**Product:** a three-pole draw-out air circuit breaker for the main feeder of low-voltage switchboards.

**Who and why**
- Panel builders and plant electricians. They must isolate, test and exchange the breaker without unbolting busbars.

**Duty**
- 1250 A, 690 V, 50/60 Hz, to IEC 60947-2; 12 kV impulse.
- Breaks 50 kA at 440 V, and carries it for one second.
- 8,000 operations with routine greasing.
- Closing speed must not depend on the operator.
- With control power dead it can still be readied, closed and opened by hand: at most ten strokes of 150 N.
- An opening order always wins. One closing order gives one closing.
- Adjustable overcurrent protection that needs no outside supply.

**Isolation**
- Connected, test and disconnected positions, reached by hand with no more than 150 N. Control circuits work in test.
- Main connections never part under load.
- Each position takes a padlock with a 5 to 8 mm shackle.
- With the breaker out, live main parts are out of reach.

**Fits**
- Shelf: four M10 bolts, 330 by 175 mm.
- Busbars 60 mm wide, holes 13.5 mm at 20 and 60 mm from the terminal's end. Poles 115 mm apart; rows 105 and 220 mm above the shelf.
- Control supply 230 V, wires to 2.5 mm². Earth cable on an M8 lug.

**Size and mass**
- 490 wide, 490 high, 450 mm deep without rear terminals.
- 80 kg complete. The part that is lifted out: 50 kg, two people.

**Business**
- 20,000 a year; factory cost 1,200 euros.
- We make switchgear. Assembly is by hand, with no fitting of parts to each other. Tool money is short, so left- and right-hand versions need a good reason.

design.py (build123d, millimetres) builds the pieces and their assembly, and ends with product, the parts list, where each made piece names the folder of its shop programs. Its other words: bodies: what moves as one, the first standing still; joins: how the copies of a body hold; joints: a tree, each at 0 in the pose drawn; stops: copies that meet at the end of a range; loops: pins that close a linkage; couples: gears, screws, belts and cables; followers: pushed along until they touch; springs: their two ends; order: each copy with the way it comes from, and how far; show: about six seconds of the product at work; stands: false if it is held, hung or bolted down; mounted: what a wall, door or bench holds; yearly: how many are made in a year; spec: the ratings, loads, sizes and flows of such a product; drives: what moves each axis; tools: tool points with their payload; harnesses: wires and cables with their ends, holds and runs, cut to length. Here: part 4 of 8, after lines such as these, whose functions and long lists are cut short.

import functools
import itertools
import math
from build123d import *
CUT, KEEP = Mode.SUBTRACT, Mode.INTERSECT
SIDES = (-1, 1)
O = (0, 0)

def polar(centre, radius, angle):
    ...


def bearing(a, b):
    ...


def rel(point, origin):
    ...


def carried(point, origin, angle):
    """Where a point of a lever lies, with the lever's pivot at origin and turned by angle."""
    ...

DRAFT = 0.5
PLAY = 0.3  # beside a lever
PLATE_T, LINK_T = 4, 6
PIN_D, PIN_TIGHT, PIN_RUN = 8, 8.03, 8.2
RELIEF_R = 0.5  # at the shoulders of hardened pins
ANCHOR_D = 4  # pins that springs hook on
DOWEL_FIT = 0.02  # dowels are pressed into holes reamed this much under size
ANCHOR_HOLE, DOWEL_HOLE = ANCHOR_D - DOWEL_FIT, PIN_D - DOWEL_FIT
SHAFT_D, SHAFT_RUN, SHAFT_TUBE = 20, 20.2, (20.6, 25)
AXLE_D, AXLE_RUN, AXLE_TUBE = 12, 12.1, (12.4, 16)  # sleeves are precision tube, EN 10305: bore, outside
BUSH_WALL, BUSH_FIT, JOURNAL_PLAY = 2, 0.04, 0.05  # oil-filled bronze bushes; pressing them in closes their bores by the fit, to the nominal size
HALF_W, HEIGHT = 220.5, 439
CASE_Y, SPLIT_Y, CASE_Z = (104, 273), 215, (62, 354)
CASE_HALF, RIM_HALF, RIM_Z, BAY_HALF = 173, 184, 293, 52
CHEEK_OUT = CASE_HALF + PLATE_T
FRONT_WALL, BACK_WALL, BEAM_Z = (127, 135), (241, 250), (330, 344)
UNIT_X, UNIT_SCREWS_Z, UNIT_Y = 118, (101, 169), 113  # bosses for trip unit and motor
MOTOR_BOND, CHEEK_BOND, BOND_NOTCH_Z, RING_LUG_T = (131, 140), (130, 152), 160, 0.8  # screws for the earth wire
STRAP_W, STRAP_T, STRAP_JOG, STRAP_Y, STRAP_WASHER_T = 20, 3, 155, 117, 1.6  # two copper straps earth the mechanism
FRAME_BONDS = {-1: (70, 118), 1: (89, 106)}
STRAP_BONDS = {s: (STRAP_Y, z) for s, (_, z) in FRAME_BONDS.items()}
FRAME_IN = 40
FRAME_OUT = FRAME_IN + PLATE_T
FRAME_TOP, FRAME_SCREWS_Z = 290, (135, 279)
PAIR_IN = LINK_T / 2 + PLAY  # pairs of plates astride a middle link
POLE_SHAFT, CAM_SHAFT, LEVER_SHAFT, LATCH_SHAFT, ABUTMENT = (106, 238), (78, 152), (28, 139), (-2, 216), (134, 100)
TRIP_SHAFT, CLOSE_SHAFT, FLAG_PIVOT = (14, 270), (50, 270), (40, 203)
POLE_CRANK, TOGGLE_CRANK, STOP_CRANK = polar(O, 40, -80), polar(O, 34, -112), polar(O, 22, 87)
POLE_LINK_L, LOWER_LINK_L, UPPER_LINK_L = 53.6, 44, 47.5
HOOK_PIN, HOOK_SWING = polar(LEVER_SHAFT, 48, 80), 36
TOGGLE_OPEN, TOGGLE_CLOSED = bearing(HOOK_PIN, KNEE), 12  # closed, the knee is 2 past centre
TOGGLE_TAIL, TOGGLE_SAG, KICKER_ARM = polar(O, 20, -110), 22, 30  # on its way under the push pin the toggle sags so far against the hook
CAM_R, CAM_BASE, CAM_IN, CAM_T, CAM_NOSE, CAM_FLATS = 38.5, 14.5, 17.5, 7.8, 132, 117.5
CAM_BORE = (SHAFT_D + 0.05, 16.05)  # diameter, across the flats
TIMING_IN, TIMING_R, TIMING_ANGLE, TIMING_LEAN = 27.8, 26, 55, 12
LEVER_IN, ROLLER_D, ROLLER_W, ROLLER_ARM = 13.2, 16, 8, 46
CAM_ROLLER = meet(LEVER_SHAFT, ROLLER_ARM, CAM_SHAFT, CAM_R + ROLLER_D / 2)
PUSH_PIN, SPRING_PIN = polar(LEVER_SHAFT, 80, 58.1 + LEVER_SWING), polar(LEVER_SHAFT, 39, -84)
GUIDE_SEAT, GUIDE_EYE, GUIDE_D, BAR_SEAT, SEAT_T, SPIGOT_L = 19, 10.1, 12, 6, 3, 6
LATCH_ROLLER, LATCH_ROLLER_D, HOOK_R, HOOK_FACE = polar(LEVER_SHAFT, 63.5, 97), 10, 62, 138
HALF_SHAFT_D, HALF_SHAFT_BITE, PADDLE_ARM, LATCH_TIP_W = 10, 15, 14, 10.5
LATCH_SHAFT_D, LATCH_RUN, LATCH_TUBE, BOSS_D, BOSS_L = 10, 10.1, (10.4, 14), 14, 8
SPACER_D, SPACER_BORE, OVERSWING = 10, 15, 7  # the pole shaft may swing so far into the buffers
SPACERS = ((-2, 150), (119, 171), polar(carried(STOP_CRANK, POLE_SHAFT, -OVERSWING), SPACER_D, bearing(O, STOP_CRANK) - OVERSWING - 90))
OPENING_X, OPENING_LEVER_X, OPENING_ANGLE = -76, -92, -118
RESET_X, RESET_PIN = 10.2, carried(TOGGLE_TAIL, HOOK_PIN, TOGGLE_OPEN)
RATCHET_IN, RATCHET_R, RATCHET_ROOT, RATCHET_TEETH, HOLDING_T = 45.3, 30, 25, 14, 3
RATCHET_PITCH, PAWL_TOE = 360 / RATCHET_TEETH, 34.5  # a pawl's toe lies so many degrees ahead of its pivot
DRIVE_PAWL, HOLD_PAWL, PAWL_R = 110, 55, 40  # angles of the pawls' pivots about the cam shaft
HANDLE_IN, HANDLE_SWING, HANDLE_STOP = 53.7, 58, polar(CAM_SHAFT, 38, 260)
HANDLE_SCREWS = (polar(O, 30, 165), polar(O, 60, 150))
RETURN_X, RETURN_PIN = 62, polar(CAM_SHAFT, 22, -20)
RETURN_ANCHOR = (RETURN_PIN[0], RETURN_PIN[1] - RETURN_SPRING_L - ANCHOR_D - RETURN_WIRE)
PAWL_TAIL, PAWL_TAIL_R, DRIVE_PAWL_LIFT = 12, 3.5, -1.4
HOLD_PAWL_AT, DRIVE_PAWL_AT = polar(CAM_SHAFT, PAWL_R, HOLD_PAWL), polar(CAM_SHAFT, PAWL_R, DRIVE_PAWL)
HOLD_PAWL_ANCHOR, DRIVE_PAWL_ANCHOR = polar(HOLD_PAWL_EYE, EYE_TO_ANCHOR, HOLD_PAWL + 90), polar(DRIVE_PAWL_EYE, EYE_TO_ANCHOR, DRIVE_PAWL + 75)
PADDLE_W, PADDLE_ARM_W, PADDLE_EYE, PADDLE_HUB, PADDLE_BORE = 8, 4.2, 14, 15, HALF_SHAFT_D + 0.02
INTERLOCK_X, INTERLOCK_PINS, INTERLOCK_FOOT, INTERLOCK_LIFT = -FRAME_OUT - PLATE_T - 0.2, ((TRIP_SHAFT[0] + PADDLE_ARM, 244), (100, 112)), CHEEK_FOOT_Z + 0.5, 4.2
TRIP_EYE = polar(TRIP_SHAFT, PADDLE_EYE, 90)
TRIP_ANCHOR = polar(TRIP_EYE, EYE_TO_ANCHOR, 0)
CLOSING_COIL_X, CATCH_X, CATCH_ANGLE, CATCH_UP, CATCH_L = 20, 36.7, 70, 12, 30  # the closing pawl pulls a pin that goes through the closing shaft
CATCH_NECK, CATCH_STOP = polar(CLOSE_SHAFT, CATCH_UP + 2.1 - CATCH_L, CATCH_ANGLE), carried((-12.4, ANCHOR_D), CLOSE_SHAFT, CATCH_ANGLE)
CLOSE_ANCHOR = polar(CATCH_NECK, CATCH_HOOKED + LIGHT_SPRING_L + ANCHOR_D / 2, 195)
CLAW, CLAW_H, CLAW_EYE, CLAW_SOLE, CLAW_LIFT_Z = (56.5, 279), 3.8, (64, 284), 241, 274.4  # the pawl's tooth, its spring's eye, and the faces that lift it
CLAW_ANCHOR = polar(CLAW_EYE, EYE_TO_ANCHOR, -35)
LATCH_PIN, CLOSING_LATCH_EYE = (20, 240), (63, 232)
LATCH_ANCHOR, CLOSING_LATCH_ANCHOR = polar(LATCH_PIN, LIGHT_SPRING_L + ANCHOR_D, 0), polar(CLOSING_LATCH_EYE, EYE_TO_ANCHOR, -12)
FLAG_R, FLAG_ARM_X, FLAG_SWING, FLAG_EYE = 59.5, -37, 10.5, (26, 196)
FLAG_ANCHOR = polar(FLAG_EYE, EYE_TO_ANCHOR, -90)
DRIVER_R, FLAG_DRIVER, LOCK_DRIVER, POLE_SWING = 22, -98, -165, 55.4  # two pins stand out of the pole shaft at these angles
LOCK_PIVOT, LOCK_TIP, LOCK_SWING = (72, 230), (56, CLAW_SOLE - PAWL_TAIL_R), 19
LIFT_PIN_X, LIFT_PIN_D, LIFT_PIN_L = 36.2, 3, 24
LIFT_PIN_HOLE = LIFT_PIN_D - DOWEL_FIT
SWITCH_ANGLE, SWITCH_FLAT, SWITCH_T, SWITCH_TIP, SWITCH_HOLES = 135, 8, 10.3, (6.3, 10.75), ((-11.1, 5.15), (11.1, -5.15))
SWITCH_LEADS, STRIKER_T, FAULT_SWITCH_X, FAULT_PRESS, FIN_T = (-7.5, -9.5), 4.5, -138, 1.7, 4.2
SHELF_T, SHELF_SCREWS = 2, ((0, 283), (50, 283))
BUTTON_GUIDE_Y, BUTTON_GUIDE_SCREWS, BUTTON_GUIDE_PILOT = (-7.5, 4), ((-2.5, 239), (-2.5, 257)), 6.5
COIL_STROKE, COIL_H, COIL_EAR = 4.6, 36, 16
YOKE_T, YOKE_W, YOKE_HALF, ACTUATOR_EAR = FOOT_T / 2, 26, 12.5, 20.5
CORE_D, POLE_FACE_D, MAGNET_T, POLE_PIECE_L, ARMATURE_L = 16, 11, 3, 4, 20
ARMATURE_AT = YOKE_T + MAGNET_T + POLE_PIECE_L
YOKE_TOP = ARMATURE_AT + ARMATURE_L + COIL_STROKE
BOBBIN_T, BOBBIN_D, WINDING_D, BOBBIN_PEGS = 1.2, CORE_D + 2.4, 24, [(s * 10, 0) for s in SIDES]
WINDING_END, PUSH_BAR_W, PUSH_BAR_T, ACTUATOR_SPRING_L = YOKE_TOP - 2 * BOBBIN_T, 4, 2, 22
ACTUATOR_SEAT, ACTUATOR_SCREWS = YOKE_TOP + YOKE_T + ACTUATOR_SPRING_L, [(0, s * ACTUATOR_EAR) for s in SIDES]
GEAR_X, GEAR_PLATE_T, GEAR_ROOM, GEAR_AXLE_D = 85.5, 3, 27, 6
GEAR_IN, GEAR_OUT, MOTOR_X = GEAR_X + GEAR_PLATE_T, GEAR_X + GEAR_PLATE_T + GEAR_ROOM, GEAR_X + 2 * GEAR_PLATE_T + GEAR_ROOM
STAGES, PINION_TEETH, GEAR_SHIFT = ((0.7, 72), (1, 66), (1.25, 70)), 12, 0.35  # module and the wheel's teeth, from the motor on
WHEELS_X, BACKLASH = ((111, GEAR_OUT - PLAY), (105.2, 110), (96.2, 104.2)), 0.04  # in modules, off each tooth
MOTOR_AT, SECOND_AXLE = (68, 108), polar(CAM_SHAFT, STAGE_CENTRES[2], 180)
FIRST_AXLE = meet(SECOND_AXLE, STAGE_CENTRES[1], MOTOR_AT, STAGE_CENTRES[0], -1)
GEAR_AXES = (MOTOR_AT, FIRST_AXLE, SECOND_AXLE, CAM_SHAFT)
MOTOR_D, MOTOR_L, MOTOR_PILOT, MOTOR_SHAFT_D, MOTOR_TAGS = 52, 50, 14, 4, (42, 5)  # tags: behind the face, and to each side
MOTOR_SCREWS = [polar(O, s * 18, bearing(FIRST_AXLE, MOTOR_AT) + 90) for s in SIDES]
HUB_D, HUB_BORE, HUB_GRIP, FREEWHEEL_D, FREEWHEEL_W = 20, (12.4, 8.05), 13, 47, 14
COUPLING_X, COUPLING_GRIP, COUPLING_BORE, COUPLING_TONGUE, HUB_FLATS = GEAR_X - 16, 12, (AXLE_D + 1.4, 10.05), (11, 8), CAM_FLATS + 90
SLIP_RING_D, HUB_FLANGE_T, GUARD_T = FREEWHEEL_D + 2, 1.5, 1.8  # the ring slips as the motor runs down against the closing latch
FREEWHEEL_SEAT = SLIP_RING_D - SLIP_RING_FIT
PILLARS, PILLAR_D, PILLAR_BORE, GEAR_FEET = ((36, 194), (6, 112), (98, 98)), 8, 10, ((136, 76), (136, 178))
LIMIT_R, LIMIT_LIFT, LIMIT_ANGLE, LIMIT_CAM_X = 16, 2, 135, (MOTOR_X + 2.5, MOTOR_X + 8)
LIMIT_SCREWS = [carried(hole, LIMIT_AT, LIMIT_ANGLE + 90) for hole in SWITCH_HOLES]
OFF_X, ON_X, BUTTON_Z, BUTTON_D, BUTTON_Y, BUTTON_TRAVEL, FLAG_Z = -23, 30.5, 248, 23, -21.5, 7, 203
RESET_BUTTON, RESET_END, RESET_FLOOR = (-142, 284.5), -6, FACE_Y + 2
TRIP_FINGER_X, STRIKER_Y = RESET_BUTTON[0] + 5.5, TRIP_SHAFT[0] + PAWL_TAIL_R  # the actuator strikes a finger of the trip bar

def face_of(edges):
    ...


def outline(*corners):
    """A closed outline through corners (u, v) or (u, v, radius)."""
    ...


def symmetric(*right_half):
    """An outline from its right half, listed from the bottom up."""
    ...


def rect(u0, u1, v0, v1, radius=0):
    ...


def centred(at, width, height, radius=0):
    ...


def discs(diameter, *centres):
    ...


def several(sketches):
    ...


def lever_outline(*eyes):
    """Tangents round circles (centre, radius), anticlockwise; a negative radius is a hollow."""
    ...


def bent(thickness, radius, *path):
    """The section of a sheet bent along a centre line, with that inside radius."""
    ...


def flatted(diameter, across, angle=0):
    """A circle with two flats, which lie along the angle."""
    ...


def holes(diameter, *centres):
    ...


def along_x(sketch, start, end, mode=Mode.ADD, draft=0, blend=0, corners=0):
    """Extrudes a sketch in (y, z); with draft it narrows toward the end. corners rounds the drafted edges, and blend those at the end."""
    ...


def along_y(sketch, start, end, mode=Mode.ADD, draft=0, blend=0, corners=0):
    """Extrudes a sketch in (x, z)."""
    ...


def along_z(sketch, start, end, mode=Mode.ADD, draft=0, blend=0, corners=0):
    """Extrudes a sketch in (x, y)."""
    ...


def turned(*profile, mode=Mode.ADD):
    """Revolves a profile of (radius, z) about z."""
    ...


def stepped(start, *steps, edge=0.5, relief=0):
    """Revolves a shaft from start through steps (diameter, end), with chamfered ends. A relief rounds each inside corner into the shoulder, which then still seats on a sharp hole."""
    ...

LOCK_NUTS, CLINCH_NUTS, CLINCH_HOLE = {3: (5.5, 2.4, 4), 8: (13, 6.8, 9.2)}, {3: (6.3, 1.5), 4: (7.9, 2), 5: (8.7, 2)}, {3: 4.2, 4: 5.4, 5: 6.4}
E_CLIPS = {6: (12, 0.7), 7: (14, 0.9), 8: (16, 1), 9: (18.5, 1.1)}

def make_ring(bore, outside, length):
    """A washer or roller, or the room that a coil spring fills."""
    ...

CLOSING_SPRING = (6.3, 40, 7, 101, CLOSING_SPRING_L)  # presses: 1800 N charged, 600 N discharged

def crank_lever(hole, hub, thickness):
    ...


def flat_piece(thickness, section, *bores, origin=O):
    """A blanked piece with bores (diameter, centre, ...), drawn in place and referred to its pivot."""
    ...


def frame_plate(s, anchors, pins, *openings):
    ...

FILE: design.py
def make_left_frame_plate():
    keyways = [lever_outline((TRIP_SHAFT, PAWL_TAIL_R + 0.5), (polar(TRIP_SHAFT, PADDLE_ARM, angle), PAWL_TAIL_R + 0.2)) for angle in (0, 90)]  # the trip bar's arms pass here
    return frame_plate(-1, (TRIP_ANCHOR, CLOSING_LATCH_ANCHOR, FLAG_ANCHOR), INTERLOCK_PINS, discs(PADDLE_HUB + 0.2, TRIP_SHAFT), *keyways)


def make_right_frame_plate():
    return frame_plate(1, (CLOSE_ANCHOR, LATCH_ANCHOR, HOLD_PAWL_ANCHOR, RETURN_ANCHOR, CLAW_ANCHOR, CATCH_STOP), (HOLD_PAWL_AT, LOCK_PIVOT, HANDLE_STOP))


def earth_strap(s, slant):  # 60 mm2, from the mechanism's frame along the case to a cheek
    inner, outer, notch, (y, z) = FRAME_OUT + STRAP_T / 2, CHEEK_OUT + STRAP_T / 2, CASE_Y[0] + STRAP_T / 2, FRAME_BONDS[s]
    corner = ((inner, STRAP_Y - slant), (inner + slant, STRAP_Y)) if slant else ((inner, STRAP_Y),)
    path = ((inner, y - 8), *corner, (STRAP_JOG, STRAP_Y), (STRAP_JOG + STRAP_Y - notch, notch), (outer, notch), (outer, STRAP_Y + 8))
    with BuildPart() as strap:
        along_z(bent(STRAP_T, STRAP_T, *[(s * u, v) for u, v in path]), z - STRAP_W / 2, z + STRAP_W / 2)
        for x, at in ((inner, FRAME_BONDS[s]), (outer, STRAP_BONDS[s])):
            along_x(discs(6.6, at), s * x - STRAP_T, s * x + STRAP_T, CUT)
    return strap.part


def make_left_earth_strap():  # slants past the interlock bar
    return earth_strap(-1, 33)


def make_right_earth_strap():
    return earth_strap(1, 0)


def make_pin_boss():  # welded to a frame plate, it backs the closing latch's pivot or the handle's stop
    return make_ring(PIN_D, BOSS_D, BOSS_L)


def make_frame_spacer():  # grooved for the reset spring's loop, whichever way round it is fitted
    groove = SPACER_D - 2
    with BuildPart() as spacer:
        stepped(-FRAME_IN, *[step for s in SIDES for step in ((SPACER_D, s * RESET_X - 1), (groove, s * RESET_X + 1))], (SPACER_D, FRAME_IN))
        for s in SIDES:
            along_z(discs(6, O), s * FRAME_IN, s * (FRAME_IN - SPACER_BORE), CUT)
    return spacer.part


def clip_grooves(groove, diameter, *places):
    """Grooves for E-clips DIN 6799, each from its place outward."""
    for z in places:
        z0, z1 = sorted((z, z + math.copysign(E_CLIPS[groove][1] + 0.05, z)))
        turned((groove / 2, z0), (diameter, z0), (diameter, z1), (groove / 2, z1), mode=CUT)


def flat_on(height, start, end):
    """Mills a flat on a shaft, at that x."""
    along_z(rect(*sorted((height, math.copysign(SHAFT_D, height))), -SHAFT_D, SHAFT_D), start, end, CUT)


OUTER_CLIP, INNER_CLIP, PAIR_CLIP, HANDLE_CLIP = FRAME_OUT + 0.1, FRAME_IN - 1.15, PAIR_IN + PLATE_T + 0.1, HANDLE_IN + PLATE_T + 0.1
SWITCH_CAMS = [sorted((s * FRAME_IN, s * (FRAME_IN - 2 * SWITCH_T))) for s in SIDES]


def make_pole_shaft():
    with BuildPart() as shaft:
        along_z(discs(SHAFT_D, O), 1.5 - CASE_HALF, CASE_HALF - 1.5)
        for cam in SWITCH_CAMS:
            flat_on(SWITCH_FLAT, *cam)
        for x, angle in ((FLAG_ARM_X, FLAG_DRIVER), (-FLAG_ARM_X, LOCK_DRIVER)):
            extrude(Plane.YZ.rotated((0, 0, angle - SWITCH_ANGLE)) * discs(ANCHOR_HOLE, (0, x)), SHAFT_D, both=True, mode=CUT)
    return shaft.part


def make_pole_lever():  # its tail meets a frame spacer if the carriers' buffers give too far
    with BuildSketch() as section:
        add(lever_outline((TOGGLE_CRANK, 8), (POLE_CRANK, 7.5), (O, 15)))
        add(lever_outline((O, SPACER_D / 2), (STOP_CRANK, SPACER_D / 2)))
    return flat_piece(PLATE_T, section.sketch, (SHAFT_D + 0.1, O), (PIN_RUN, POLE_CRANK, TOGGLE_CRANK))


def make_opening_lever():
    return crank_lever(DOWEL_HOLE, 16.5, LINK_T)


def make_upper_link():  # bowed to pass under the push pin when it trips
    end, middle = (UPPER_LINK_L, 0), UPPER_LINK_L / 2
    return flat_piece(LINK_T, lever_outline((O, 7.5), ((middle, -11), 7), (end, 7.5), ((middle, 3), -7)), (PIN_RUN, O, end))


TOGGLE_HEEL = polar(carried(rel(CAM_SHAFT, HOOK_PIN), O, -TOGGLE_CLOSED), SHAFT_D / 2 + 5, 90)
TOGGLE_SOLE = bearing(TOGGLE_TAIL, TOGGLE_HEEL)
KICKER = carried(carried((KICKER_ARM, -5 - PIN_D / 2), TOGGLE_TAIL, TOGGLE_SOLE), HOOK_PIN, TOGGLE_CLOSED - TOGGLE_SAG)


def make_lower_link():  # closed, its heel rests on the cam shaft; tripped, the hook's kicker pin comes up under it and breaks the knee upward
    knee = (LOWER_LINK_L, 0)
    return flat_piece(PLATE_T, lever_outline((O, 8), (TOGGLE_TAIL, 5), (TOGGLE_HEEL, 5), (knee, 8), ((34, 0), 8), ((18, 18), -14)), (PIN_D, O, knee), (ANCHOR_HOLE, TOGGLE_TAIL))


def make_hook():
    roller, shaft, pin, kicker = (rel(point, LEVER_SHAFT) for point in (LATCH_ROLLER, CAM_SHAFT, HOOK_PIN, KICKER))
    face, foot = polar(roller, -LATCH_ROLLER_D / 2, HOOK_FACE), polar(shaft, SHAFT_D / 2, bearing(O, shaft) + 90)
    with BuildPart() as hook:
        with BuildSketch():  # the roller rides on the rim until the hook is back on the cam shaft
            add(outline((9, -6), (kicker[0] + 10, kicker[1] - 11, 9), polar(foot, -10, bearing(O, shaft)), (*polar(foot, 4, bearing(O, shaft)), 2), (*polar(O, 54, 40), 4), polar(O, 70, 54), polar(O, 70, 72),
                        polar(face, 10, HOOK_FACE - 90), (*polar(face, 6, HOOK_FACE + 90), 3), (-15, 29), (-11, 0)))
            Circle(12)
            Circle(HOOK_R, mode=KEEP)
            holes(SPACER_D, carried(rel(SPACERS[0], LEVER_SHAFT), O, -HOOK_SWING))
            holes(AXLE_RUN, O)
            holes(PIN_RUN, pin)
            holes(DOWEL_HOLE, kicker)
        extrude(amount=LINK_T)
    return hook.part


def latch_tip(pivot, half_shaft):
    """The corners of a latch's tip, which bears on the edge of its half-shaft. Its top lies round the pivot, so the half-shaft rides on it until the latch is home again."""
    way, reach = bearing(pivot, half_shaft), math.dist(pivot, half_shaft) - 0.6
    top = [carried((reach, -HALF_SHAFT_D / 2), pivot, way - f * math.degrees(LATCH_TIP_W / reach)) for f in (1, 0.5, 0)]
    return [*top, carried((reach - 7, -HALF_SHAFT_D / 2), pivot, way)]


def make_trip_latch():
    with BuildSketch() as section:
        add(lever_outline((LATCH_SHAFT, 8.5), (LATCH_ROLLER, 5.1)))
        add(outline((15.5, LATCH_ROLLER[1]), (25, LATCH_ROLLER[1]), (23.5, PUSH_PIN[1]), (25, 240), *latch_tip(LATCH_SHAFT, TRIP_SHAFT), (14, 240)))
    return flat_piece(PLATE_T, section.sketch, (LATCH_RUN, LATCH_SHAFT), (5 - DOWEL_FIT, LATCH_ROLLER), (ANCHOR_HOLE, LATCH_PIN), origin=LATCH_SHAFT)


def make_latch_roller():
    return make_ring(5.1, LATCH_ROLLER_D, LINK_T)


def make_latch_shaft():  # a neck at its left end holds the opening spring
    with BuildPart() as shaft:
        stepped(OPENING_X - 11, (LATCH_SHAFT_D, OPENING_X - 1.5), (8, OPENING_X + 1.5), (LATCH_SHAFT_D, FRAME_OUT + 3))
        clip_grooves(8, LATCH_SHAFT_D, -OUTER_CLIP, OUTER_CLIP)
    return shaft.part


def make_latch_sleeve():
    return make_ring(*LATCH_TUBE, FRAME_IN - PAIR_CLIP - 0.1)


TIMING_BASE = TIMING_R - 6.5
LATCH_TOE = polar(CAM_SHAFT, TIMING_BASE + 5, TIMING_ANGLE - TIMING_LEAN + math.degrees(math.asin((polar(O, TIMING_R, TIMING_LEAN)[1] + 5) / (TIMING_BASE + 5))))


def make_closing_latch():
    with BuildSketch() as section:
        add(lever_outline((FLAG_PIVOT, 9), ((70, 182), -4), (LATCH_TOE, 5), ((76, 192), 5)))
        add(outline((34, 205), (49, 200), *latch_tip(FLAG_PIVOT, CLOSE_SHAFT)))
        add(lever_outline((CLOSING_LATCH_EYE, PAWL_TAIL_R), ((51, 232), 4)))
    return flat_piece(PLATE_T, section.sketch, (PIN_RUN, FLAG_PIVOT), (3, CLOSING_LATCH_EYE), origin=FLAG_PIVOT)


PADDLE_PIN_HOLE, PADDLE_PINS_X, TRIP_BAR_ENDS = 2 - DOWEL_FIT, (OFF_X, TRIP_FINGER_X), (TRIP_FINGER_X - PADDLE_W / 2, OFF_X + PADDLE_W / 2)
TRIP_NOTCH, TRIP_NOTCH_ANGLE = (-PAIR_CLIP - 1, PAIR_CLIP + 1), bearing(TRIP_SHAFT, LATCH_SHAFT) - HALF_SHAFT_BITE
CLOSE_NOTCH, CLOSE_NOTCH_ANGLE = (-TIMING_IN - PLATE_T - 1, 1 - TIMING_IN), bearing(CLOSE_SHAFT, FLAG_PIVOT) - HALF_SHAFT_BITE
PADDLE_ENDS = (CLOSING_COIL_X - PADDLE_W / 2, ON_X + PADDLE_W / 2)
TRIP_CLIPS, CLOSE_CLIPS = (INNER_CLIP, PADDLE_ENDS[0] - 1.2), (-INNER_CLIP,)
TRIP_PINS = (*[(x, 45 - TRIP_NOTCH_ANGLE, PADDLE_PIN_HOLE) for x in PADDLE_PINS_X], (LIFT_PIN_X, -TRIP_NOTCH_ANGLE, LIFT_PIN_HOLE))  # place, angle from the notch, hole
CLOSE_PINS = ((CATCH_X, CATCH_ANGLE - CLOSE_NOTCH_ANGLE, ANCHOR_HOLE),)


def cross_hole(x, angle, diameter):
    extrude(Plane.YZ.rotated((0, 0, angle)) * discs(diameter, (0, x)), PADDLE_HUB, both=True, mode=CUT)


def half_shaft(start, notch, clips, *pins):
    with BuildPart() as shaft:
        stepped(start, (HALF_SHAFT_D, FRAME_OUT))
        clip_grooves(8, HALF_SHAFT_D, *clips)
        flat_on(0, *notch)
        for pin in pins:
            cross_hole(*pin)
    return shaft.part


def make_trip_shaft():  # runs through the whole trip bar, and takes the actuator's blow in bending and torsion
    return half_shaft(TRIP_BAR_ENDS[0] - 1, TRIP_NOTCH, TRIP_CLIPS, *TRIP_PINS)


def make_closing_shaft():
    return half_shaft(-FRAME_OUT, CLOSE_NOTCH, CLOSE_CLIPS, *CLOSE_PINS)


def make_closing_pawl():
    """The only link from the on button and the closing coil to the closing shaft. The trip shaft lifts it off while any opening order stands, and so does the closing lock
    while the poles are closed. The shaft then springs back under its tooth, which can't drop in again until the closing order is taken away: the breaker doesn't pump."""
    (y, z), eye, sole, top = CLAW, CLAW_EYE[0], CLAW_SOLE, CLAW_EYE[1] + PAWL_TAIL_R
    with BuildSketch() as section:
        add(outline((TRIP_EYE[0], z + 1), (24, z + 1, 2), (28, CLAW_LIFT_Z, 1), (39, CLAW_LIFT_Z, 1), (44, z + CLAW_H, 2), (y + 0.3, z + CLAW_H), (y, z), (eye - 3.3, z, 0.5), (eye - 3.3, sole + 5, 2),
                    (y - 5.5, sole + 4, 1), (y - 5.5, sole, 1), (eye + 1, sole, 2), (eye + 2, sole + 15, 5), (eye + 1.2, CLAW_EYE[1]), (eye, top), (TRIP_EYE[0], top)))
        add(discs(11, TRIP_EYE))
        add(discs(2 * PAWL_TAIL_R, CLAW_EYE))
    return flat_piece(PLATE_T, section.sketch, (ANCHOR_HOLE, TRIP_EYE), (3, CLAW_EYE), origin=TRIP_EYE)


def driver_corner(angle, swing, pivot, turn, side):
    """An edge of a driver pin's tip with the pole shaft swung so far, as seen from a lever that has made its turn."""
    return carried(rel(carried((DRIVER_R, side * 0.4 * ANCHOR_D), POLE_SHAFT, angle + swing), pivot), pivot, -turn)


def make_closing_lock():  # as the poles close, a pin of the pole shaft wedges its tail down, and its tip lifts the closing pawl
    ramp = [driver_corner(LOCK_DRIVER, f * POLE_SWING, LOCK_PIVOT, -f * LOCK_SWING, 1) for f in (0, 0.6, 1.08)]
    back = [polar(point, 6, angle) for point, angle in zip(ramp, (230, 255, 280))]
    with BuildSketch() as section:
        with BuildLine():
            ThreePointArc(*ramp)
            Line(ramp[2], back[2])
            ThreePointArc(*back)
            Polyline(back[0], polar(LOCK_PIVOT, 5, -90), polar(LOCK_PIVOT, 5, 90), ramp[0])
        make_face()
        add(discs(14, LOCK_PIVOT))
        add(lever_outline((LOCK_TIP, PAWL_TAIL_R), (LOCK_PIVOT, 5)))
    return flat_piece(PLATE_T, section.sketch, (PIN_RUN, LOCK_PIVOT), origin=LOCK_PIVOT)


def tapered(section, x, width):
    """A slice of a paddle, which thins to both sides of the mould's parting."""
    with BuildPart(mode=Mode.PRIVATE) as piece:
        along_z(section, x - width / 2, x + width / 2)
        along_y(symmetric((0, x - width / 2), (20, x - width / 2 + 0.2), (20, x + width / 2 - 0.2), (0, x + width / 2)), -30, 30, KEEP)
    add(piece.part)


def paddle_arms(x, *tips):
    for tip in tips:
        tapered(lever_outline((O, PAWL_TAIL_R + 0.2), (tip, PAWL_TAIL_R)), x, PADDLE_ARM_W)


def closing_paddle_moulding():  # arms for the coil, the button and the closing pawl
    left, right = PADDLE_ENDS
    with BuildPart() as piece:
        tapered(discs(PADDLE_HUB, O), (left + right) / 2, right - left)
        paddle_arms(CLOSING_COIL_X, (-PADDLE_ARM, 0))
        paddle_arms(ON_X, (0, BUTTON_Z - TRIP_SHAFT[1]))
        tapered(lever_outline((O, 4.7), ((0, PADDLE_EYE), 4.5)), right - 3, 6)
        along_z(discs(HALF_SHAFT_D - 0.5, O), right, left, CUT, DRAFT)
    return piece.part


def make_closing_paddle():  # turns freely on the trip shaft
    with BuildPart() as piece:
        add(closing_paddle_moulding())
        along_z(several([discs(HALF_SHAFT_D + 0.2, O), discs(ANCHOR_D + 0.1, (0, PADDLE_EYE))]), *PADDLE_ENDS, CUT)
    return piece.part


def trip_bar_moulding():  # a sleeve on the trip shaft, pinned to it at both ends: its left journal, with arms for the interlock bar and the trip actuator
    hub, collar = PADDLE_HUB / 2, 0.2 - FRAME_IN
    with BuildPart() as bar:
        turned((0, TRIP_FINGER_X), (hub, TRIP_FINGER_X), (hub, collar), (hub + 2, collar + 0.1), (hub + 2, collar + 2), (hub, collar + 2.5), (hub, OFF_X), (0, OFF_X))
        for x in PADDLE_PINS_X:
            tapered(discs(PADDLE_HUB, O), x, PADDLE_W)
        paddle_arms(INTERLOCK_X + PLATE_T / 2 - 0.1, (PADDLE_ARM, 0))
        paddle_arms(TRIP_FINGER_X, (0, PADDLE_EYE))
        paddle_arms(OFF_X, (0, BUTTON_Z - TRIP_SHAFT[1]), (-PADDLE_ARM, 0), (0, PADDLE_EYE))  # for the button, the coil and the spring
        for end in TRIP_BAR_ENDS:
            along_z(discs(HALF_SHAFT_D - 0.5, O), end, sum(TRIP_BAR_ENDS) / 2, CUT, DRAFT)
    return bar.part


def make_trip_bar():
    with BuildPart() as bar:
        add(trip_bar_moulding())
        along_z(discs(PADDLE_BORE, O), *TRIP_BAR_ENDS, CUT)
        along_z(discs(2.5, (0, PADDLE_EYE)), OFF_X + PADDLE_W / 2, OFF_X - PADDLE_W / 2, CUT)
        for x in PADDLE_PINS_X:
            cross_hole(x, 45, PADDLE_PIN_HOLE)
    return bar.part


def make_interlock_bar():  # between connected and test it is lifted, and holds the breaker tripped
    (y0, z0), (y1, z1) = INTERLOCK_PINS
    top = TRIP_SHAFT[1] - PAWL_TAIL_R
    with BuildSketch() as section:
        add(outline((y0 - 4, top, 3), (y0 - 4, z0 + 12), (y0 - 9, z0 + 7), (y0 - 9, z0 - 14, 5), (y1 - 8, 166, 8), (y1 - 8, z1 - 16), (y1 - 4, z1 - 24), (y1 - 4, INTERLOCK_FOOT, 4), (y1 + 4, INTERLOCK_FOOT, 4),
                    (y1 + 4, z1 - 24), (y1 + 8, z1 - 16), (y1 + 8, 170, 8), (y0 + 9, z0 - 12, 5), (y0 + 9, z0 + 7), (y0 + 4, top, 4)))
        add(several(rect(y - 4.1, y + 4.1, z - INTERLOCK_LIFT - 4.8, z + 4, 4) for y, z in INTERLOCK_PINS), mode=CUT)
    return flat_piece(PLATE_T, section.sketch)


def make_lever_shaft():
    with BuildPart() as shaft:
        stepped(-FRAME_OUT - 3.5, (AXLE_D, FRAME_OUT + 3.5))
        clip_grooves(9, AXLE_D, -OUTER_CLIP, OUTER_CLIP)
    return shaft.part


def make_inner_sleeve():
    return make_ring(*AXLE_TUBE, LEVER_IN - LINK_T / 2 - 0.2)


def make_outer_sleeve():
    return make_ring(*AXLE_TUBE, FRAME_IN - LEVER_IN - PLATE_T - 0.2)


def make_drive_lever():
    section = lever_outline((SPRING_PIN, 9.5), ((61.5, 140), -20), (CAM_ROLLER, 9), (PUSH_PIN, 9), (LEVER_SHAFT, 15))
    return flat_piece(PLATE_T, section, (AXLE_RUN, LEVER_SHAFT), (10 - DOWEL_FIT, SPRING_PIN, PUSH_PIN), (PIN_D, CAM_ROLLER), origin=LEVER_SHAFT)


def make_cam_roller():
    return make_ring(PIN_D + 0.1, ROLLER_D, ROLLER_W)


def spring_guide_blank():
    with BuildPart() as blank:
        stepped(-11, (20, GUIDE_SEAT), (GUIDE_D, 126))
    return blank.part


def make_spring_guide():
    with BuildPart() as guide:
        add(spring_guide_blank())
        along_x(discs(GUIDE_EYE, O), -10, 10, CUT)
    return guide.part


def make_spring_seat():  # its spigot centres the closing spring's end coil on the guide
    wire, outside = CLOSING_SPRING[:2]
    with BuildPart() as seat:
        along_z(discs(outside, O), 0, SEAT_T)
        along_z(discs(outside - 2 * wire - 1, O), SEAT_T, SEAT_T + SPIGOT_L)
        along_z(discs(GUIDE_D + 1.2, O), 0, SEAT_T + SPIGOT_L, CUT)  # the guide swings a little in it
    return seat.part


def make_spring_bar():  # the closing spring bears on two of these, and its guide runs between them
    with BuildPart() as bar:
        stepped(-FRAME_OUT, (PIN_D, 0.2 - FRAME_IN), (2 * BAR_SEAT, FRAME_IN - 0.2), (PIN_D, FRAME_OUT))
    return bar.part


CAM_JOURNAL, RATCHET_END = TIMING_IN + PLATE_T + 0.1, RATCHET_IN + HOLDING_T + 1 + PLATE_T
CAM_SHAFT_FLATS = ((16, -CAM_JOURNAL - 1, -CAM_IN), (16, CAM_IN, CAM_JOURNAL + 1), (13, RATCHET_IN, RATCHET_END), (10, COUPLING_X - PLAY, COUPLING_X + COUPLING_GRIP + 1))  # across, from, to


def make_cam_shaft():
    with BuildPart() as shaft:
        stepped(-FRAME_OUT - 2, (15.95, -CAM_JOURNAL), (SHAFT_D, CAM_JOURNAL), (15.95, RATCHET_END), (AXLE_D - JOURNAL_PLAY, COUPLING_X + COUPLING_GRIP))
        for across, start, end in CAM_SHAFT_FLATS:
            for s in SIDES:
                flat_on(s * across / 2, start, end)
        clip_grooves(9, AXLE_D, HANDLE_CLIP)
    return shaft.part


def make_charging_cam():  # 24 of lift in 270 degrees, slower as the spring stiffens; charged, the roller is past the crest and turns the cam against its latch
    crest, rise, throw = CAM_NOSE + 15, 270, 20
    centre = polar(O, throw, crest)
    radius = math.dist(centre, rel(CAM_ROLLER, CAM_SHAFT)) - ROLLER_D / 2
    spiral = [polar(O, CAM_BASE + (throw + radius - CAM_BASE) * (1 - (k / 18) ** 1.25), crest + rise * k / 18) for k in range(19)]
    nose, root = polar(centre, radius, crest - 30), polar(O, CAM_BASE, CAM_NOSE)
    with BuildPart() as cam:
        with BuildSketch():
            with BuildLine():
                ThreePointArc(nose, polar(centre, radius, crest - 15), spiral[0])
                Spline(*spiral)
                ThreePointArc(spiral[-1], polar(O, CAM_BASE, CAM_NOSE - 30), root)
                Line(root, nose)
            make_face()
            add(flatted(*CAM_BORE, CAM_FLATS), mode=CUT)
        extrude(amount=CAM_T)
    return cam.part


def make_cam_spacer():
    return make_ring(*SHAFT_TUBE, TIMING_IN - CAM_IN - CAM_T)


def make_timing_cam():  # one lands on the closing latch, and its leaning face throws the freed latch aside; the other, turned over, lifts the spring flag
    with BuildPart() as cam:
        with BuildSketch():
            Circle(TIMING_BASE)
            add(outline(O, polar(O, TIMING_BASE - 1, -28), polar(O, TIMING_R, -8), (TIMING_R, 0), polar((TIMING_R, 0), -10, -TIMING_LEAN)))
            add(flatted(*CAM_BORE, CAM_FLATS - TIMING_ANGLE), mode=CUT)
        extrude(amount=PLATE_T)
    return cam.part


def ratchet(thickness, first, teeth):
    """Radial faces from the angle first on, with rounded roots; where teeth are left out, the rim is the root circle."""
    faces = [first + k * RATCHET_PITCH for k in range(teeth)]
    corners = [corner for angle in faces for corner in ((*polar(O, RATCHET_ROOT, angle), 0.6), polar(O, RATCHET_R, angle))]
    reach = RATCHET_ROOT / math.cos(math.radians(RATCHET_PITCH / 2))
    gap = [(*polar(O, reach, first + (k + 0.5) * RATCHET_PITCH), 20) for k in range(teeth, RATCHET_TEETH)]
    with BuildPart() as wheel:
        with BuildSketch():
            add(outline(*corners, *([polar(O, RATCHET_ROOT, faces[-1] + RATCHET_PITCH)] if gap else []), *gap))
            add(flatted(16, 13.05, CAM_FLATS), mode=CUT)
        extrude(amount=thickness)
    return wheel.part


def make_ratchet_wheel():  # two teeth to a stroke, and seven strokes to a charge; the gap then lets the handle idle
    return ratchet(PLATE_T, DRIVE_PAWL + PAWL_TOE + HANDLE_SWING + 0.5, RATCHET_TEETH - 2)


def make_holding_wheel():  # each stroke takes a tooth 3 degrees past the holding pawl
    return ratchet(HOLDING_T, HOLD_PAWL + PAWL_TOE + 3.5, RATCHET_TEETH)


def make_pawl():  # its heel rides on the teeth, so that its toe stays clear of their rounded roots
    pivot, eye = (PAWL_R, 0), (PAWL_R + PAWL_TAIL, 0)
    with BuildSketch() as section:
        add(outline(*[(*polar(O, radius, angle), *rounded) for radius, angle, *rounded in ((34, 2), (45, 4), (38, 27), (31, PAWL_TOE), (27, PAWL_TOE), (26.1, 27.5, 2), (31.5, 17))]))
        add(discs(15, pivot))
        add(lever_outline((pivot, PAWL_TAIL_R), (eye, PAWL_TAIL_R)))
    return flat_piece(PLATE_T, section.sketch, (PIN_RUN, pivot), (3, eye), origin=pivot)


def make_handle_lever():
    stop, spring, pawl, anchor = (rel(point, CAM_SHAFT) for point in (HANDLE_STOP, RETURN_PIN, DRIVE_PAWL_AT, DRIVE_PAWL_ANCHOR))
    slot = [carried(stop, O, -HANDLE_SWING * f) for f in (1, 0.5, 0)]
    with BuildPart() as lever:
        with BuildSketch():
            add(lever_outline(*[(point, 10) for point in slot], (spring, 7), (pawl, 9), (anchor, 7), (HANDLE_SCREWS[1], 8)))
            SlotArc(Edge.make_three_point_arc(*slot), PIN_RUN, mode=CUT)
            holes(AXLE_D + 2 * BUSH_WALL, O)
            holes(PIN_D, pawl)
            holes(4, *HANDLE_SCREWS)
            holes(ANCHOR_HOLE, spring, anchor)
        extrude(amount=PLATE_T)
    return lever.part


def make_handle_bush():
    return make_ring(AXLE_D + BUSH_FIT, AXLE_D + 2 * BUSH_WALL + BUSH_FIT, PLATE_T)


def flag(x, pivot, hub, arm, *limbs):
    """A curved face behind its window, on an arm from the pivot."""
    with BuildPart() as piece:
        with BuildSketch(mode=Mode.PRIVATE) as face:
            Circle(FLAG_R)
            Circle(FLAG_R - 2, mode=CUT)
            add(rect(-FLAG_R, 0, -6.5, 17), mode=KEEP)
        for end, hub_end in zip((x - 15, x + 15), hub):
            along_z(face.sketch, arm, end, draft=1.5 * DRAFT)
            along_z(discs(pivot + 6, O), arm, hub_end, draft=DRAFT)
        for limb in (rect(1 - FLAG_R, 0, -4, 4), *limbs):
            along_z(limb, arm - 1.5, arm + 1.5)
        for end in hub:
            along_z(discs(pivot + 0.25, O), arm, end, CUT, -DRAFT)
    return piece.part


def make_contact_flag():  # its spring turns it to 'closed', by more than the window's height; only the fully open pole shaft turns it back
    high, low = (rel(driver_corner(FLAG_DRIVER, f * POLE_SWING, FLAG_PIVOT, f * FLAG_SWING, side), FLAG_PIVOT) for f, side in ((0, 1), (1, -1)))
    end, eye = polar(low, 3, bearing(high, low)), rel(FLAG_EYE, FLAG_PIVOT)
    tail = outline((0, -2), (high[0] - 10, high[1] - 5), (high[0] - 1, high[1] - 5), (end[0] - 1.5, end[1] - 3), end, high, (high[0] - 10, high[1]), (0, 3))
    ear = lever_outline((eye, PAWL_TAIL_R), ((eye[0], 0), PAWL_TAIL_R)) - discs(2.5, eye)
    return flag(OFF_X, BOSS_D, (0.2 - FRAME_IN, -TIMING_IN - PLATE_T - 0.2), FLAG_ARM_X, tail, ear)


def make_spring_flag():
    foot = rel(polar(CAM_SHAFT, TIMING_R + 3, 2 * CAM_FLATS - TIMING_ANGLE), FLAG_PIVOT)
    return flag(ON_X, PIN_D, (TIMING_IN, FRAME_IN - 0.2), TIMING_IN + PLATE_T / 2, lever_outline((O, 4), ((-1, -38), 3), (foot, 3), ((6, -36), -3)))


COILS_AT = [(x, TRIP_SHAFT[0] - PADDLE_ARM) for x in (OFF_X, CLOSING_COIL_X)]
COIL_SCREWS = [(x + s * COIL_EAR, y) for x, y in COILS_AT for s in SIDES]
SHELF_Z = FRAME_TOP + 2


def make_coil_shelf():
    side, top = FRAME_OUT + SHELF_T / 2, SHELF_Z + SHELF_T / 2
    with BuildPart() as shelf:
        along_y(bent(SHELF_T, SHELF_T, (-side, top - 15), (-side, top), (side, top), (side, top - 15)), -10, 58)
        along_x(several([discs(4.5, *SHELF_SCREWS), rect(10, 40, top - 20, top - 13, 2), rect(26, 62, top - 4.5, top + 5, 2)]), -side - 1, side + 1, CUT)
        along_z(several([discs(7, *COILS_AT), discs(CLINCH_HOLE[3], *COIL_SCREWS)]), SHELF_Z, SHELF_Z + SHELF_T, CUT)
    return shelf.part


def make_release_coil():
    with BuildPart() as coil:
        along_z(centred(O, 24, 26, 4), 0, COIL_H)
        along_z(centred(O, 2 * COIL_EAR + 8, 10, 3), 0, 2)
        along_z(discs(3.4, (-COIL_EAR, 0), (COIL_EAR, 0)), 0, 2, CUT)
        turned((0, 0), (2.6, 0), (2.6, 8), (5.1, 8), (5.1, 28 + COIL_STROKE), (0, 28 + COIL_STROKE), mode=CUT)
    return coil.part


def make_coil_plunger():
    with BuildPart() as plunger:
        stepped(TRIP_SHAFT[1] + PAWL_TAIL_R - SHELF_Z - SHELF_T, (5, 8 + COIL_STROKE), (10, 28 + COIL_STROKE), edge=1.5)
    return plunger.part


def make_actuator_base():
    return flat_piece(YOKE_T, centred(O, YOKE_W, 2 * ACTUATOR_EAR + 12, 3), (5.3, *ACTUATOR_SCREWS), (2, *BOBBIN_PEGS))


def make_actuator_yoke():  # closes the magnet's circuit, guides the push bar and stops the armature
    foot, side = 1.5 * YOKE_T, YOKE_HALF + YOKE_T / 2
    half = ((side, YOKE_TOP + YOKE_T / 2), (side, foot), (ACTUATOR_EAR + 6, foot))
    with BuildPart() as yoke:
        along_x(bent(YOKE_T, YOKE_T, *[(-y, z) for y, z in reversed(half)], *half), -YOKE_W / 2, YOKE_W / 2)
        along_z(several([discs(5.3, *ACTUATOR_SCREWS), centred(O, PUSH_BAR_W + 0.4, PUSH_BAR_T + 0.4)]), 0, YOKE_TOP + YOKE_T, CUT)
    return yoke.part


def make_actuator_bobbin():
    bore, tube, rim = CORE_D / 2 + 0.1, BOBBIN_D / 2, YOKE_HALF - 0.3
    mouth = bore + 0.15  # draft for the two core pins
    with BuildPart() as bobbin:
        turned((mouth, YOKE_T), (rim, YOKE_T), (rim, YOKE_T + BOBBIN_T), (tube, YOKE_T + BOBBIN_T, 0.5), (tube, WINDING_END, 0.5), (rim, WINDING_END), (rim, WINDING_END + BOBBIN_T),
               (tube + 0.3, WINDING_END + BOBBIN_T, 0.5), (tube + 0.3, YOKE_TOP), (mouth, YOKE_TOP), (bore, (YOKE_T + YOKE_TOP) / 2))
        along_z(discs(1.8, *BOBBIN_PEGS), YOKE_T, 0.2)
    return bobbin.part


def make_actuator_winding():  # 1000 turns, 27 ohms
    with BuildPart() as winding:
        turned((BOBBIN_D / 2, YOKE_T + BOBBIN_T, 0.5), (WINDING_D / 2, YOKE_T + BOBBIN_T), (WINDING_D / 2, WINDING_END), (BOBBIN_D / 2, WINDING_END, 0.5))
    return winding.part


def make_actuator_magnet():
    with BuildPart() as magnet:
        along_z(discs(CORE_D, O), YOKE_T, YOKE_T + MAGNET_T)
    return magnet.part

def make_pole_piece():  # gathers the magnet's flux into a smaller face, which then holds harder
    start, taper = ARMATURE_AT - POLE_PIECE_L, (CORE_D - POLE_FACE_D) / 2
    with BuildPart() as pole:
        turned((0, start), (CORE_D / 2, start), (CORE_D / 2, ARMATURE_AT - taper), (POLE_FACE_D / 2, ARMATURE_AT), (0, ARMATURE_AT))
    return pole.part


def make_armature(stock=0):
    with BuildPart() as armature:
        along_z(discs(CORE_D, O), ARMATURE_AT - stock, ARMATURE_AT + ARMATURE_L)
        along_z(centred(O, PUSH_BAR_W - 0.09, PUSH_BAR_T - 0.09), 0, YOKE_TOP, CUT)
        flat_on(CORE_D / 2 - 0.6, 0, YOKE_TOP)  # lets the air past
    return armature.part


def make_push_bar():  # its arm strikes the trip bar and lets the fault switch go; its barbed tip carries the reset button
    half, start, seat, striker, tip = PUSH_BAR_W / 2, ARMATURE_AT + 1, ACTUATOR_SEAT + 1, UNIT_Y - STRIKER_Y, UNIT_Y - RESET_FLOOR
    with BuildPart() as bar:
        with BuildSketch(Plane.XZ):
            add(symmetric((half, start, 0.8), (half, seat), (4.5, seat), (4.5, seat + 4, 1), (half, seat + 10, 3), (half, tip - 4.6), (half - 0.4, tip - 2.6), (half, tip - 2.6), (half, tip, 0.8)))
            add(rect(0, 12, striker - STRIKER_T, striker, 0.5))
        extrude(amount=PUSH_BAR_T / 2, both=True)
    return bar.part


def make_switch_body():
    with BuildPart() as body:
        along_z(centred(O, 27.8, 15.9, 1), 0, SWITCH_T)
        along_z(discs(3.1, *SWITCH_HOLES), 0, SWITCH_T, CUT)
        along_y(discs(3.4, (SWITCH_TIP[0], SWITCH_T / 2)), 1.95, 8, CUT)
        along_y(centred((SWITCH_LEADS[0], SWITCH_T / 2), 7, 7, 2), -7, SWITCH_LEADS[1])
    return body.part


def make_switch_plunger():
    with BuildPart() as plunger:
        along_y(discs(3.2, (SWITCH_TIP[0], SWITCH_T / 2)), SWITCH_TIP[1] - 6, SWITCH_TIP[1])
        fillet(plunger.edges().group_by(Axis.Y)[-1], 1)
    return plunger.part


def make_button_guide():
    (front, rear), stems = BUTTON_GUIDE_Y, [(x, BUTTON_Z) for x in (OFF_X, ON_X)]
    with BuildPart() as guide:
        along_x(outline((front, BUTTON_Z - 12), (rear, BUTTON_Z - 11.8), (rear, BUTTON_Z + 11.8), (front, BUTTON_Z + 12)), -FRAME_IN, FRAME_IN)
        along_y(centred((0, BUTTON_Z), 2 * FRAME_IN - 4, 20, 1), rear, front + 2.2, CUT, 1)
        along_y(several(centred((s * (FRAME_IN - 4.2), z), 7.6, 5.8) for s in SIDES for _, z in BUTTON_GUIDE_SCREWS), front, 0.6, draft=1)
        along_y(discs(12, *stems), front, rear, draft=DRAFT)
        along_y(discs(8.4, *stems), rear, front, CUT, DRAFT)
        for s in SIDES:
            along_x(discs(2.3, *BUTTON_GUIDE_SCREWS), s * FRAME_IN, s * (FRAME_IN - BUTTON_GUIDE_PILOT), CUT)
    return guide.part


@functools.cache
def make_push_button():
    (front, groove), head, tip = BUTTON_GUIDE_Y, BUTTON_Y + 1, TRIP_SHAFT[0] - PAWL_TAIL_R
    stop = front - BUTTON_TRAVEL
    bays = [(z0, z1) for z0, z1 in ((head + 0.3, stop - 2), (stop + 0.3, groove - 1.2), (groove + 2, tip - 3)) if z1 - z0 > 1]
    with BuildPart() as button:
        turned((0, BUTTON_Y - 2.5), (BUTTON_D / 2, BUTTON_Y - 2, 1), (BUTTON_D / 2, head), (4, head + 0.3), (4, stop - 2), (6, stop - 1.8), (6, stop), (4, stop), (4, tip, 2.5), (0, tip))
        clip_grooves(6, 8, groove)
        for s in SIDES:  # the stem is a cross of ribs
            along_x(several(rect(y, y + 4, z0 + 0.1, z1 - 0.1) for y in (-5.1, 1.1) for z0, z1 in bays), s * 4, s * 1.1, CUT, 1)
    return button.part


# ---------------------------------------------------------------- breaker: charging drive


def spur_teeth(module, teeth, shift, phase):
    """A 20 degree involute outline; a tooth points along the phase."""
    pitch, pressure = module * teeth / 2, math.radians(20)
    base, root, tip = pitch * math.cos(pressure), pitch + module * (shift - 1.25), pitch + module * (shift + 1)
    foot = max(base, root + 0.2 * module)

    def flank(k, s, radius):
        roll = math.acos(base / radius)
        half = (math.pi / 2 - BACKLASH + 2 * shift * math.tan(pressure)) / teeth + math.tan(pressure) - pressure - math.tan(roll) + roll
        return polar(O, radius, phase + 360 * k / teeth + s * math.degrees(half))

    edges, radii = [], (foot, 0.6 * foot + 0.4 * tip, tip)
    for k in range(teeth):
        edges += [
            Edge.make_three_point_arc(*[flank(k, -1, r) for r in radii]), Edge.make_line(flank(k, -1, tip), flank(k, 1, tip)),
            Edge.make_three_point_arc(*[flank(k, 1, r) for r in radii[::-1]]),
            Edge.make_three_point_arc(flank(k, 1, foot), polar(O, root, phase + 360 * (k + 0.5) / teeth), flank(k + 1, -1, foot)),
        ]
    return face_of(edges)


def pinion_teeth(stage):
    return spur_teeth(STAGES[stage][0], PINION_TEETH, GEAR_SHIFT, bearing(GEAR_AXES[stage], GEAR_AXES[stage + 1]))


def wheel_teeth(stage):
    return spur_teeth(*STAGES[stage], -GEAR_SHIFT, bearing(GEAR_AXES[stage + 1], GEAR_AXES[stage]) + 180 / STAGES[stage][1])


def make_motor_pinion():
    with BuildPart() as pinion:
        with BuildSketch():
            add(spur_teeth(STAGES[0][0], PINION_TEETH, GEAR_SHIFT, 0))
            holes(MOTOR_SHAFT_D - DOWEL_FIT, O)
        extrude(amount=6)
    return pinion.part


def make_first_gear():
    with BuildPart() as gear:
        along_z(wheel_teeth(0), *WHEELS_X[0])
        along_z(pinion_teeth(1), WHEELS_X[1][0], WHEELS_X[0][0])
        along_z(discs(GEAR_AXLE_D, O), GEAR_IN, GEAR_OUT, CUT)
    return gear.part


def make_second_gear():
    with BuildPart() as gear:
        along_z(wheel_teeth(1), *WHEELS_X[1])
        along_z(pinion_teeth(2), WHEELS_X[2][0], WHEELS_X[1][0])
        along_z(discs(2 * GEAR_AXLE_D, O), WHEELS_X[1][1], GEAR_OUT - PLAY)
        fillet(gear.edges(Select.LAST).sort_by(Axis.Z)[0], 0.6)
        along_z(discs(GEAR_AXLE_D, O), GEAR_IN, GEAR_OUT, CUT)
    return gear.part


def gear_axle(shoulder):
    with BuildPart() as axle:
        stepped(GEAR_X, (GEAR_AXLE_D + 0.03, GEAR_IN), (10, shoulder - PLAY), (GEAR_AXLE_D - 0.05, MOTOR_X), relief=RELIEF_R)
    return axle.part


def make_first_axle():
    return gear_axle(WHEELS_X[1][0])


def make_second_axle():
    return gear_axle(WHEELS_X[2][0])


def make_output_gear():
    face = WHEELS_X[2][1]
    with BuildPart() as gear:
        along_z(wheel_teeth(2), *WHEELS_X[2])
        along_z(discs(FREEWHEEL_D + 13, O), face - FREEWHEEL_W, face)
        fillet(gear.edges(Select.LAST).filter_by(lambda edge: edge.is_closed).sort_by(Axis.Z)[1], 1)
        along_z(discs(FREEWHEEL_SEAT, O), face - FREEWHEEL_W, face, CUT)
    return gear.part


def make_coupling():  # Oldham: it slides one way on the cam shaft's flats and crosswise in the hub, so that the two need not be in line
    with BuildPart() as coupling:
        along_z(discs(HUB_D + 3, O), COUPLING_X, GEAR_X)
        along_z(flatted(*COUPLING_TONGUE, HUB_FLATS), GEAR_X, GEAR_X + HUB_GRIP)
        along_z(flatted(*COUPLING_BORE, CAM_FLATS), COUPLING_X, COUPLING_X + COUPLING_GRIP, CUT)
    return coupling.part


def make_output_hub(stock=0):  # runs in a bush in each plate
    journal, face = HUB_D - 0.07 + stock, WHEELS_X[2][1]
    with BuildPart() as hub:
        along_z(discs(journal, O), GEAR_X, MOTOR_X)
        along_z(discs(HUB_D + 0.02, O), face - FREEWHEEL_W, face)
        along_z(discs(HUB_D + 6, O), face, GEAR_OUT - HUB_FLANGE_T - 0.2)
        along_z(flatted(*HUB_BORE, HUB_FLATS), GEAR_X, MOTOR_X, CUT)
    return hub.part


@functools.cache
def make_hub_bush():
    bore, rim = (HUB_D + BUSH_FIT) / 2, HUB_D / 2 + 4
    seat = bore + BUSH_WALL
    with BuildPart() as bush:
        turned((bore, -GEAR_PLATE_T), (seat, -GEAR_PLATE_T), (seat, 0), (rim, 0), (rim, HUB_FLANGE_T), (bore, HUB_FLANGE_T))
    return bush.part


def make_limit_cam():  # drops the switch as the charging cam goes over its crest, and presses it again once the spring has fired
    (face, back), floor, (bore, across) = LIMIT_CAM_X, LIMIT_R - LIMIT_LIFT, HUB_BORE
    with BuildPart() as cam:
        with BuildSketch(mode=Mode.PRIVATE) as rim:
            Circle(LIMIT_R)
            add(outline(*[carried(corner, O, LIMIT_ANGLE) for corner in ((floor, 2), (floor, -LIMIT_R), (LIMIT_R + 1, -LIMIT_R), (LIMIT_R + 1, 3))]), mode=CUT)
        along_z(rim.sketch, face, back, draft=DRAFT)
        along_z(discs(bore + 2, O), face, MOTOR_X, draft=1)
        along_z(flatted(bore + 0.08, across + 0.08, HUB_FLATS), MOTOR_X, MOTOR_X - 6)
        along_z(discs(2 * floor - 4, O), back, face + 2.2, CUT, 1)
        along_z(flatted(bore - 4, across - 4, HUB_FLATS), face + 2.2, MOTOR_X - 6, CUT, 1)
    return cam.part


GEAR_PLATE_REAR, GEAR_PLATE_Z = UNIT_Y - 2 * GEAR_PLATE_T, (GEAR_FEET[0][1] - 6.5, GEAR_FEET[1][1] + 8)


def gear_case(inset):
    """Round the wheels, the pillars and the motor's lower screw."""
    first, second, output = [(at, module * (teeth / 2 + 1 - GEAR_SHIFT) + 0.7) for at, (module, teeth) in zip(GEAR_AXES[1:], STAGES)]
    top, front, rear = [(at, PILLAR_D / 2 + 0.1) for at in PILLARS]
    eyes = (output, top, second, front, first, (carried(MOTOR_SCREWS[0], MOTOR_AT, 0), 5), rear)
    return lever_outline(*[(at, radius + GUARD_T - inset) for at, radius in eyes])


def make_gear_guard():  # keeps the grease in, and wires and fingers out
    with BuildPart() as guard:
        along_z(gear_case(0), 0, GEAR_ROOM, draft=DRAFT)
        along_z(gear_case(GUARD_T), 0, GEAR_ROOM, CUT, -DRAFT)
    return guard.part


def gear_plate_section(*more):
    with BuildSketch() as section:
        add([gear_case(0), *more])
        holes(HUB_D + 2 * BUSH_WALL, CAM_SHAFT)
        holes(GEAR_AXLE_D, FIRST_AXLE, SECOND_AXLE)
        holes(4.3, *PILLARS)
    return section.sketch


def make_gear_plate():
    return flat_piece(GEAR_PLATE_T, gear_plate_section())


def make_motor_plate():
    middle, foot, (low, top) = GEAR_OUT + GEAR_PLATE_T / 2, UNIT_Y - GEAR_PLATE_T / 2, GEAR_PLATE_Z
    with BuildPart() as plate:
        along_x(gear_plate_section(outline((MOTOR_AT[0], low + 20), (90, low, 10), (GEAR_PLATE_REAR, low), (GEAR_PLATE_REAR, top))), GEAR_OUT, MOTOR_X)
        along_x(rect(GEAR_PLATE_REAR, FRONT_WALL[0], 0, HEIGHT), GEAR_OUT, MOTOR_X, CUT)
        along_x(several([discs(MOTOR_PILOT, MOTOR_AT), discs(4.3, *[carried(at, MOTOR_AT, 0) for at in MOTOR_SCREWS]), discs(3, *LIMIT_SCREWS)]), GEAR_OUT, MOTOR_X, CUT)
        along_z(bent(GEAR_PLATE_T, GEAR_PLATE_T, (middle, GEAR_PLATE_REAR - 1), (middle, foot), (GEAR_FEET[0][0] + 6.5, foot)), *GEAR_PLATE_Z)
        along_y(several([discs(5.3, *GEAR_FEET), discs(CLINCH_HOLE[4], MOTOR_BOND)]), UNIT_Y, UNIT_Y - GEAR_PLATE_T, CUT)
    return plate.part


@functools.cache
def make_gear_pillar():
    with BuildPart() as pillar:
        stepped(0, (PILLAR_D, GEAR_ROOM))
        along_z(discs(4, O), 0, PILLAR_BORE, CUT)
        along_z(discs(4, O), GEAR_ROOM, GEAR_ROOM - PILLAR_BORE, CUT)
    return pillar.part
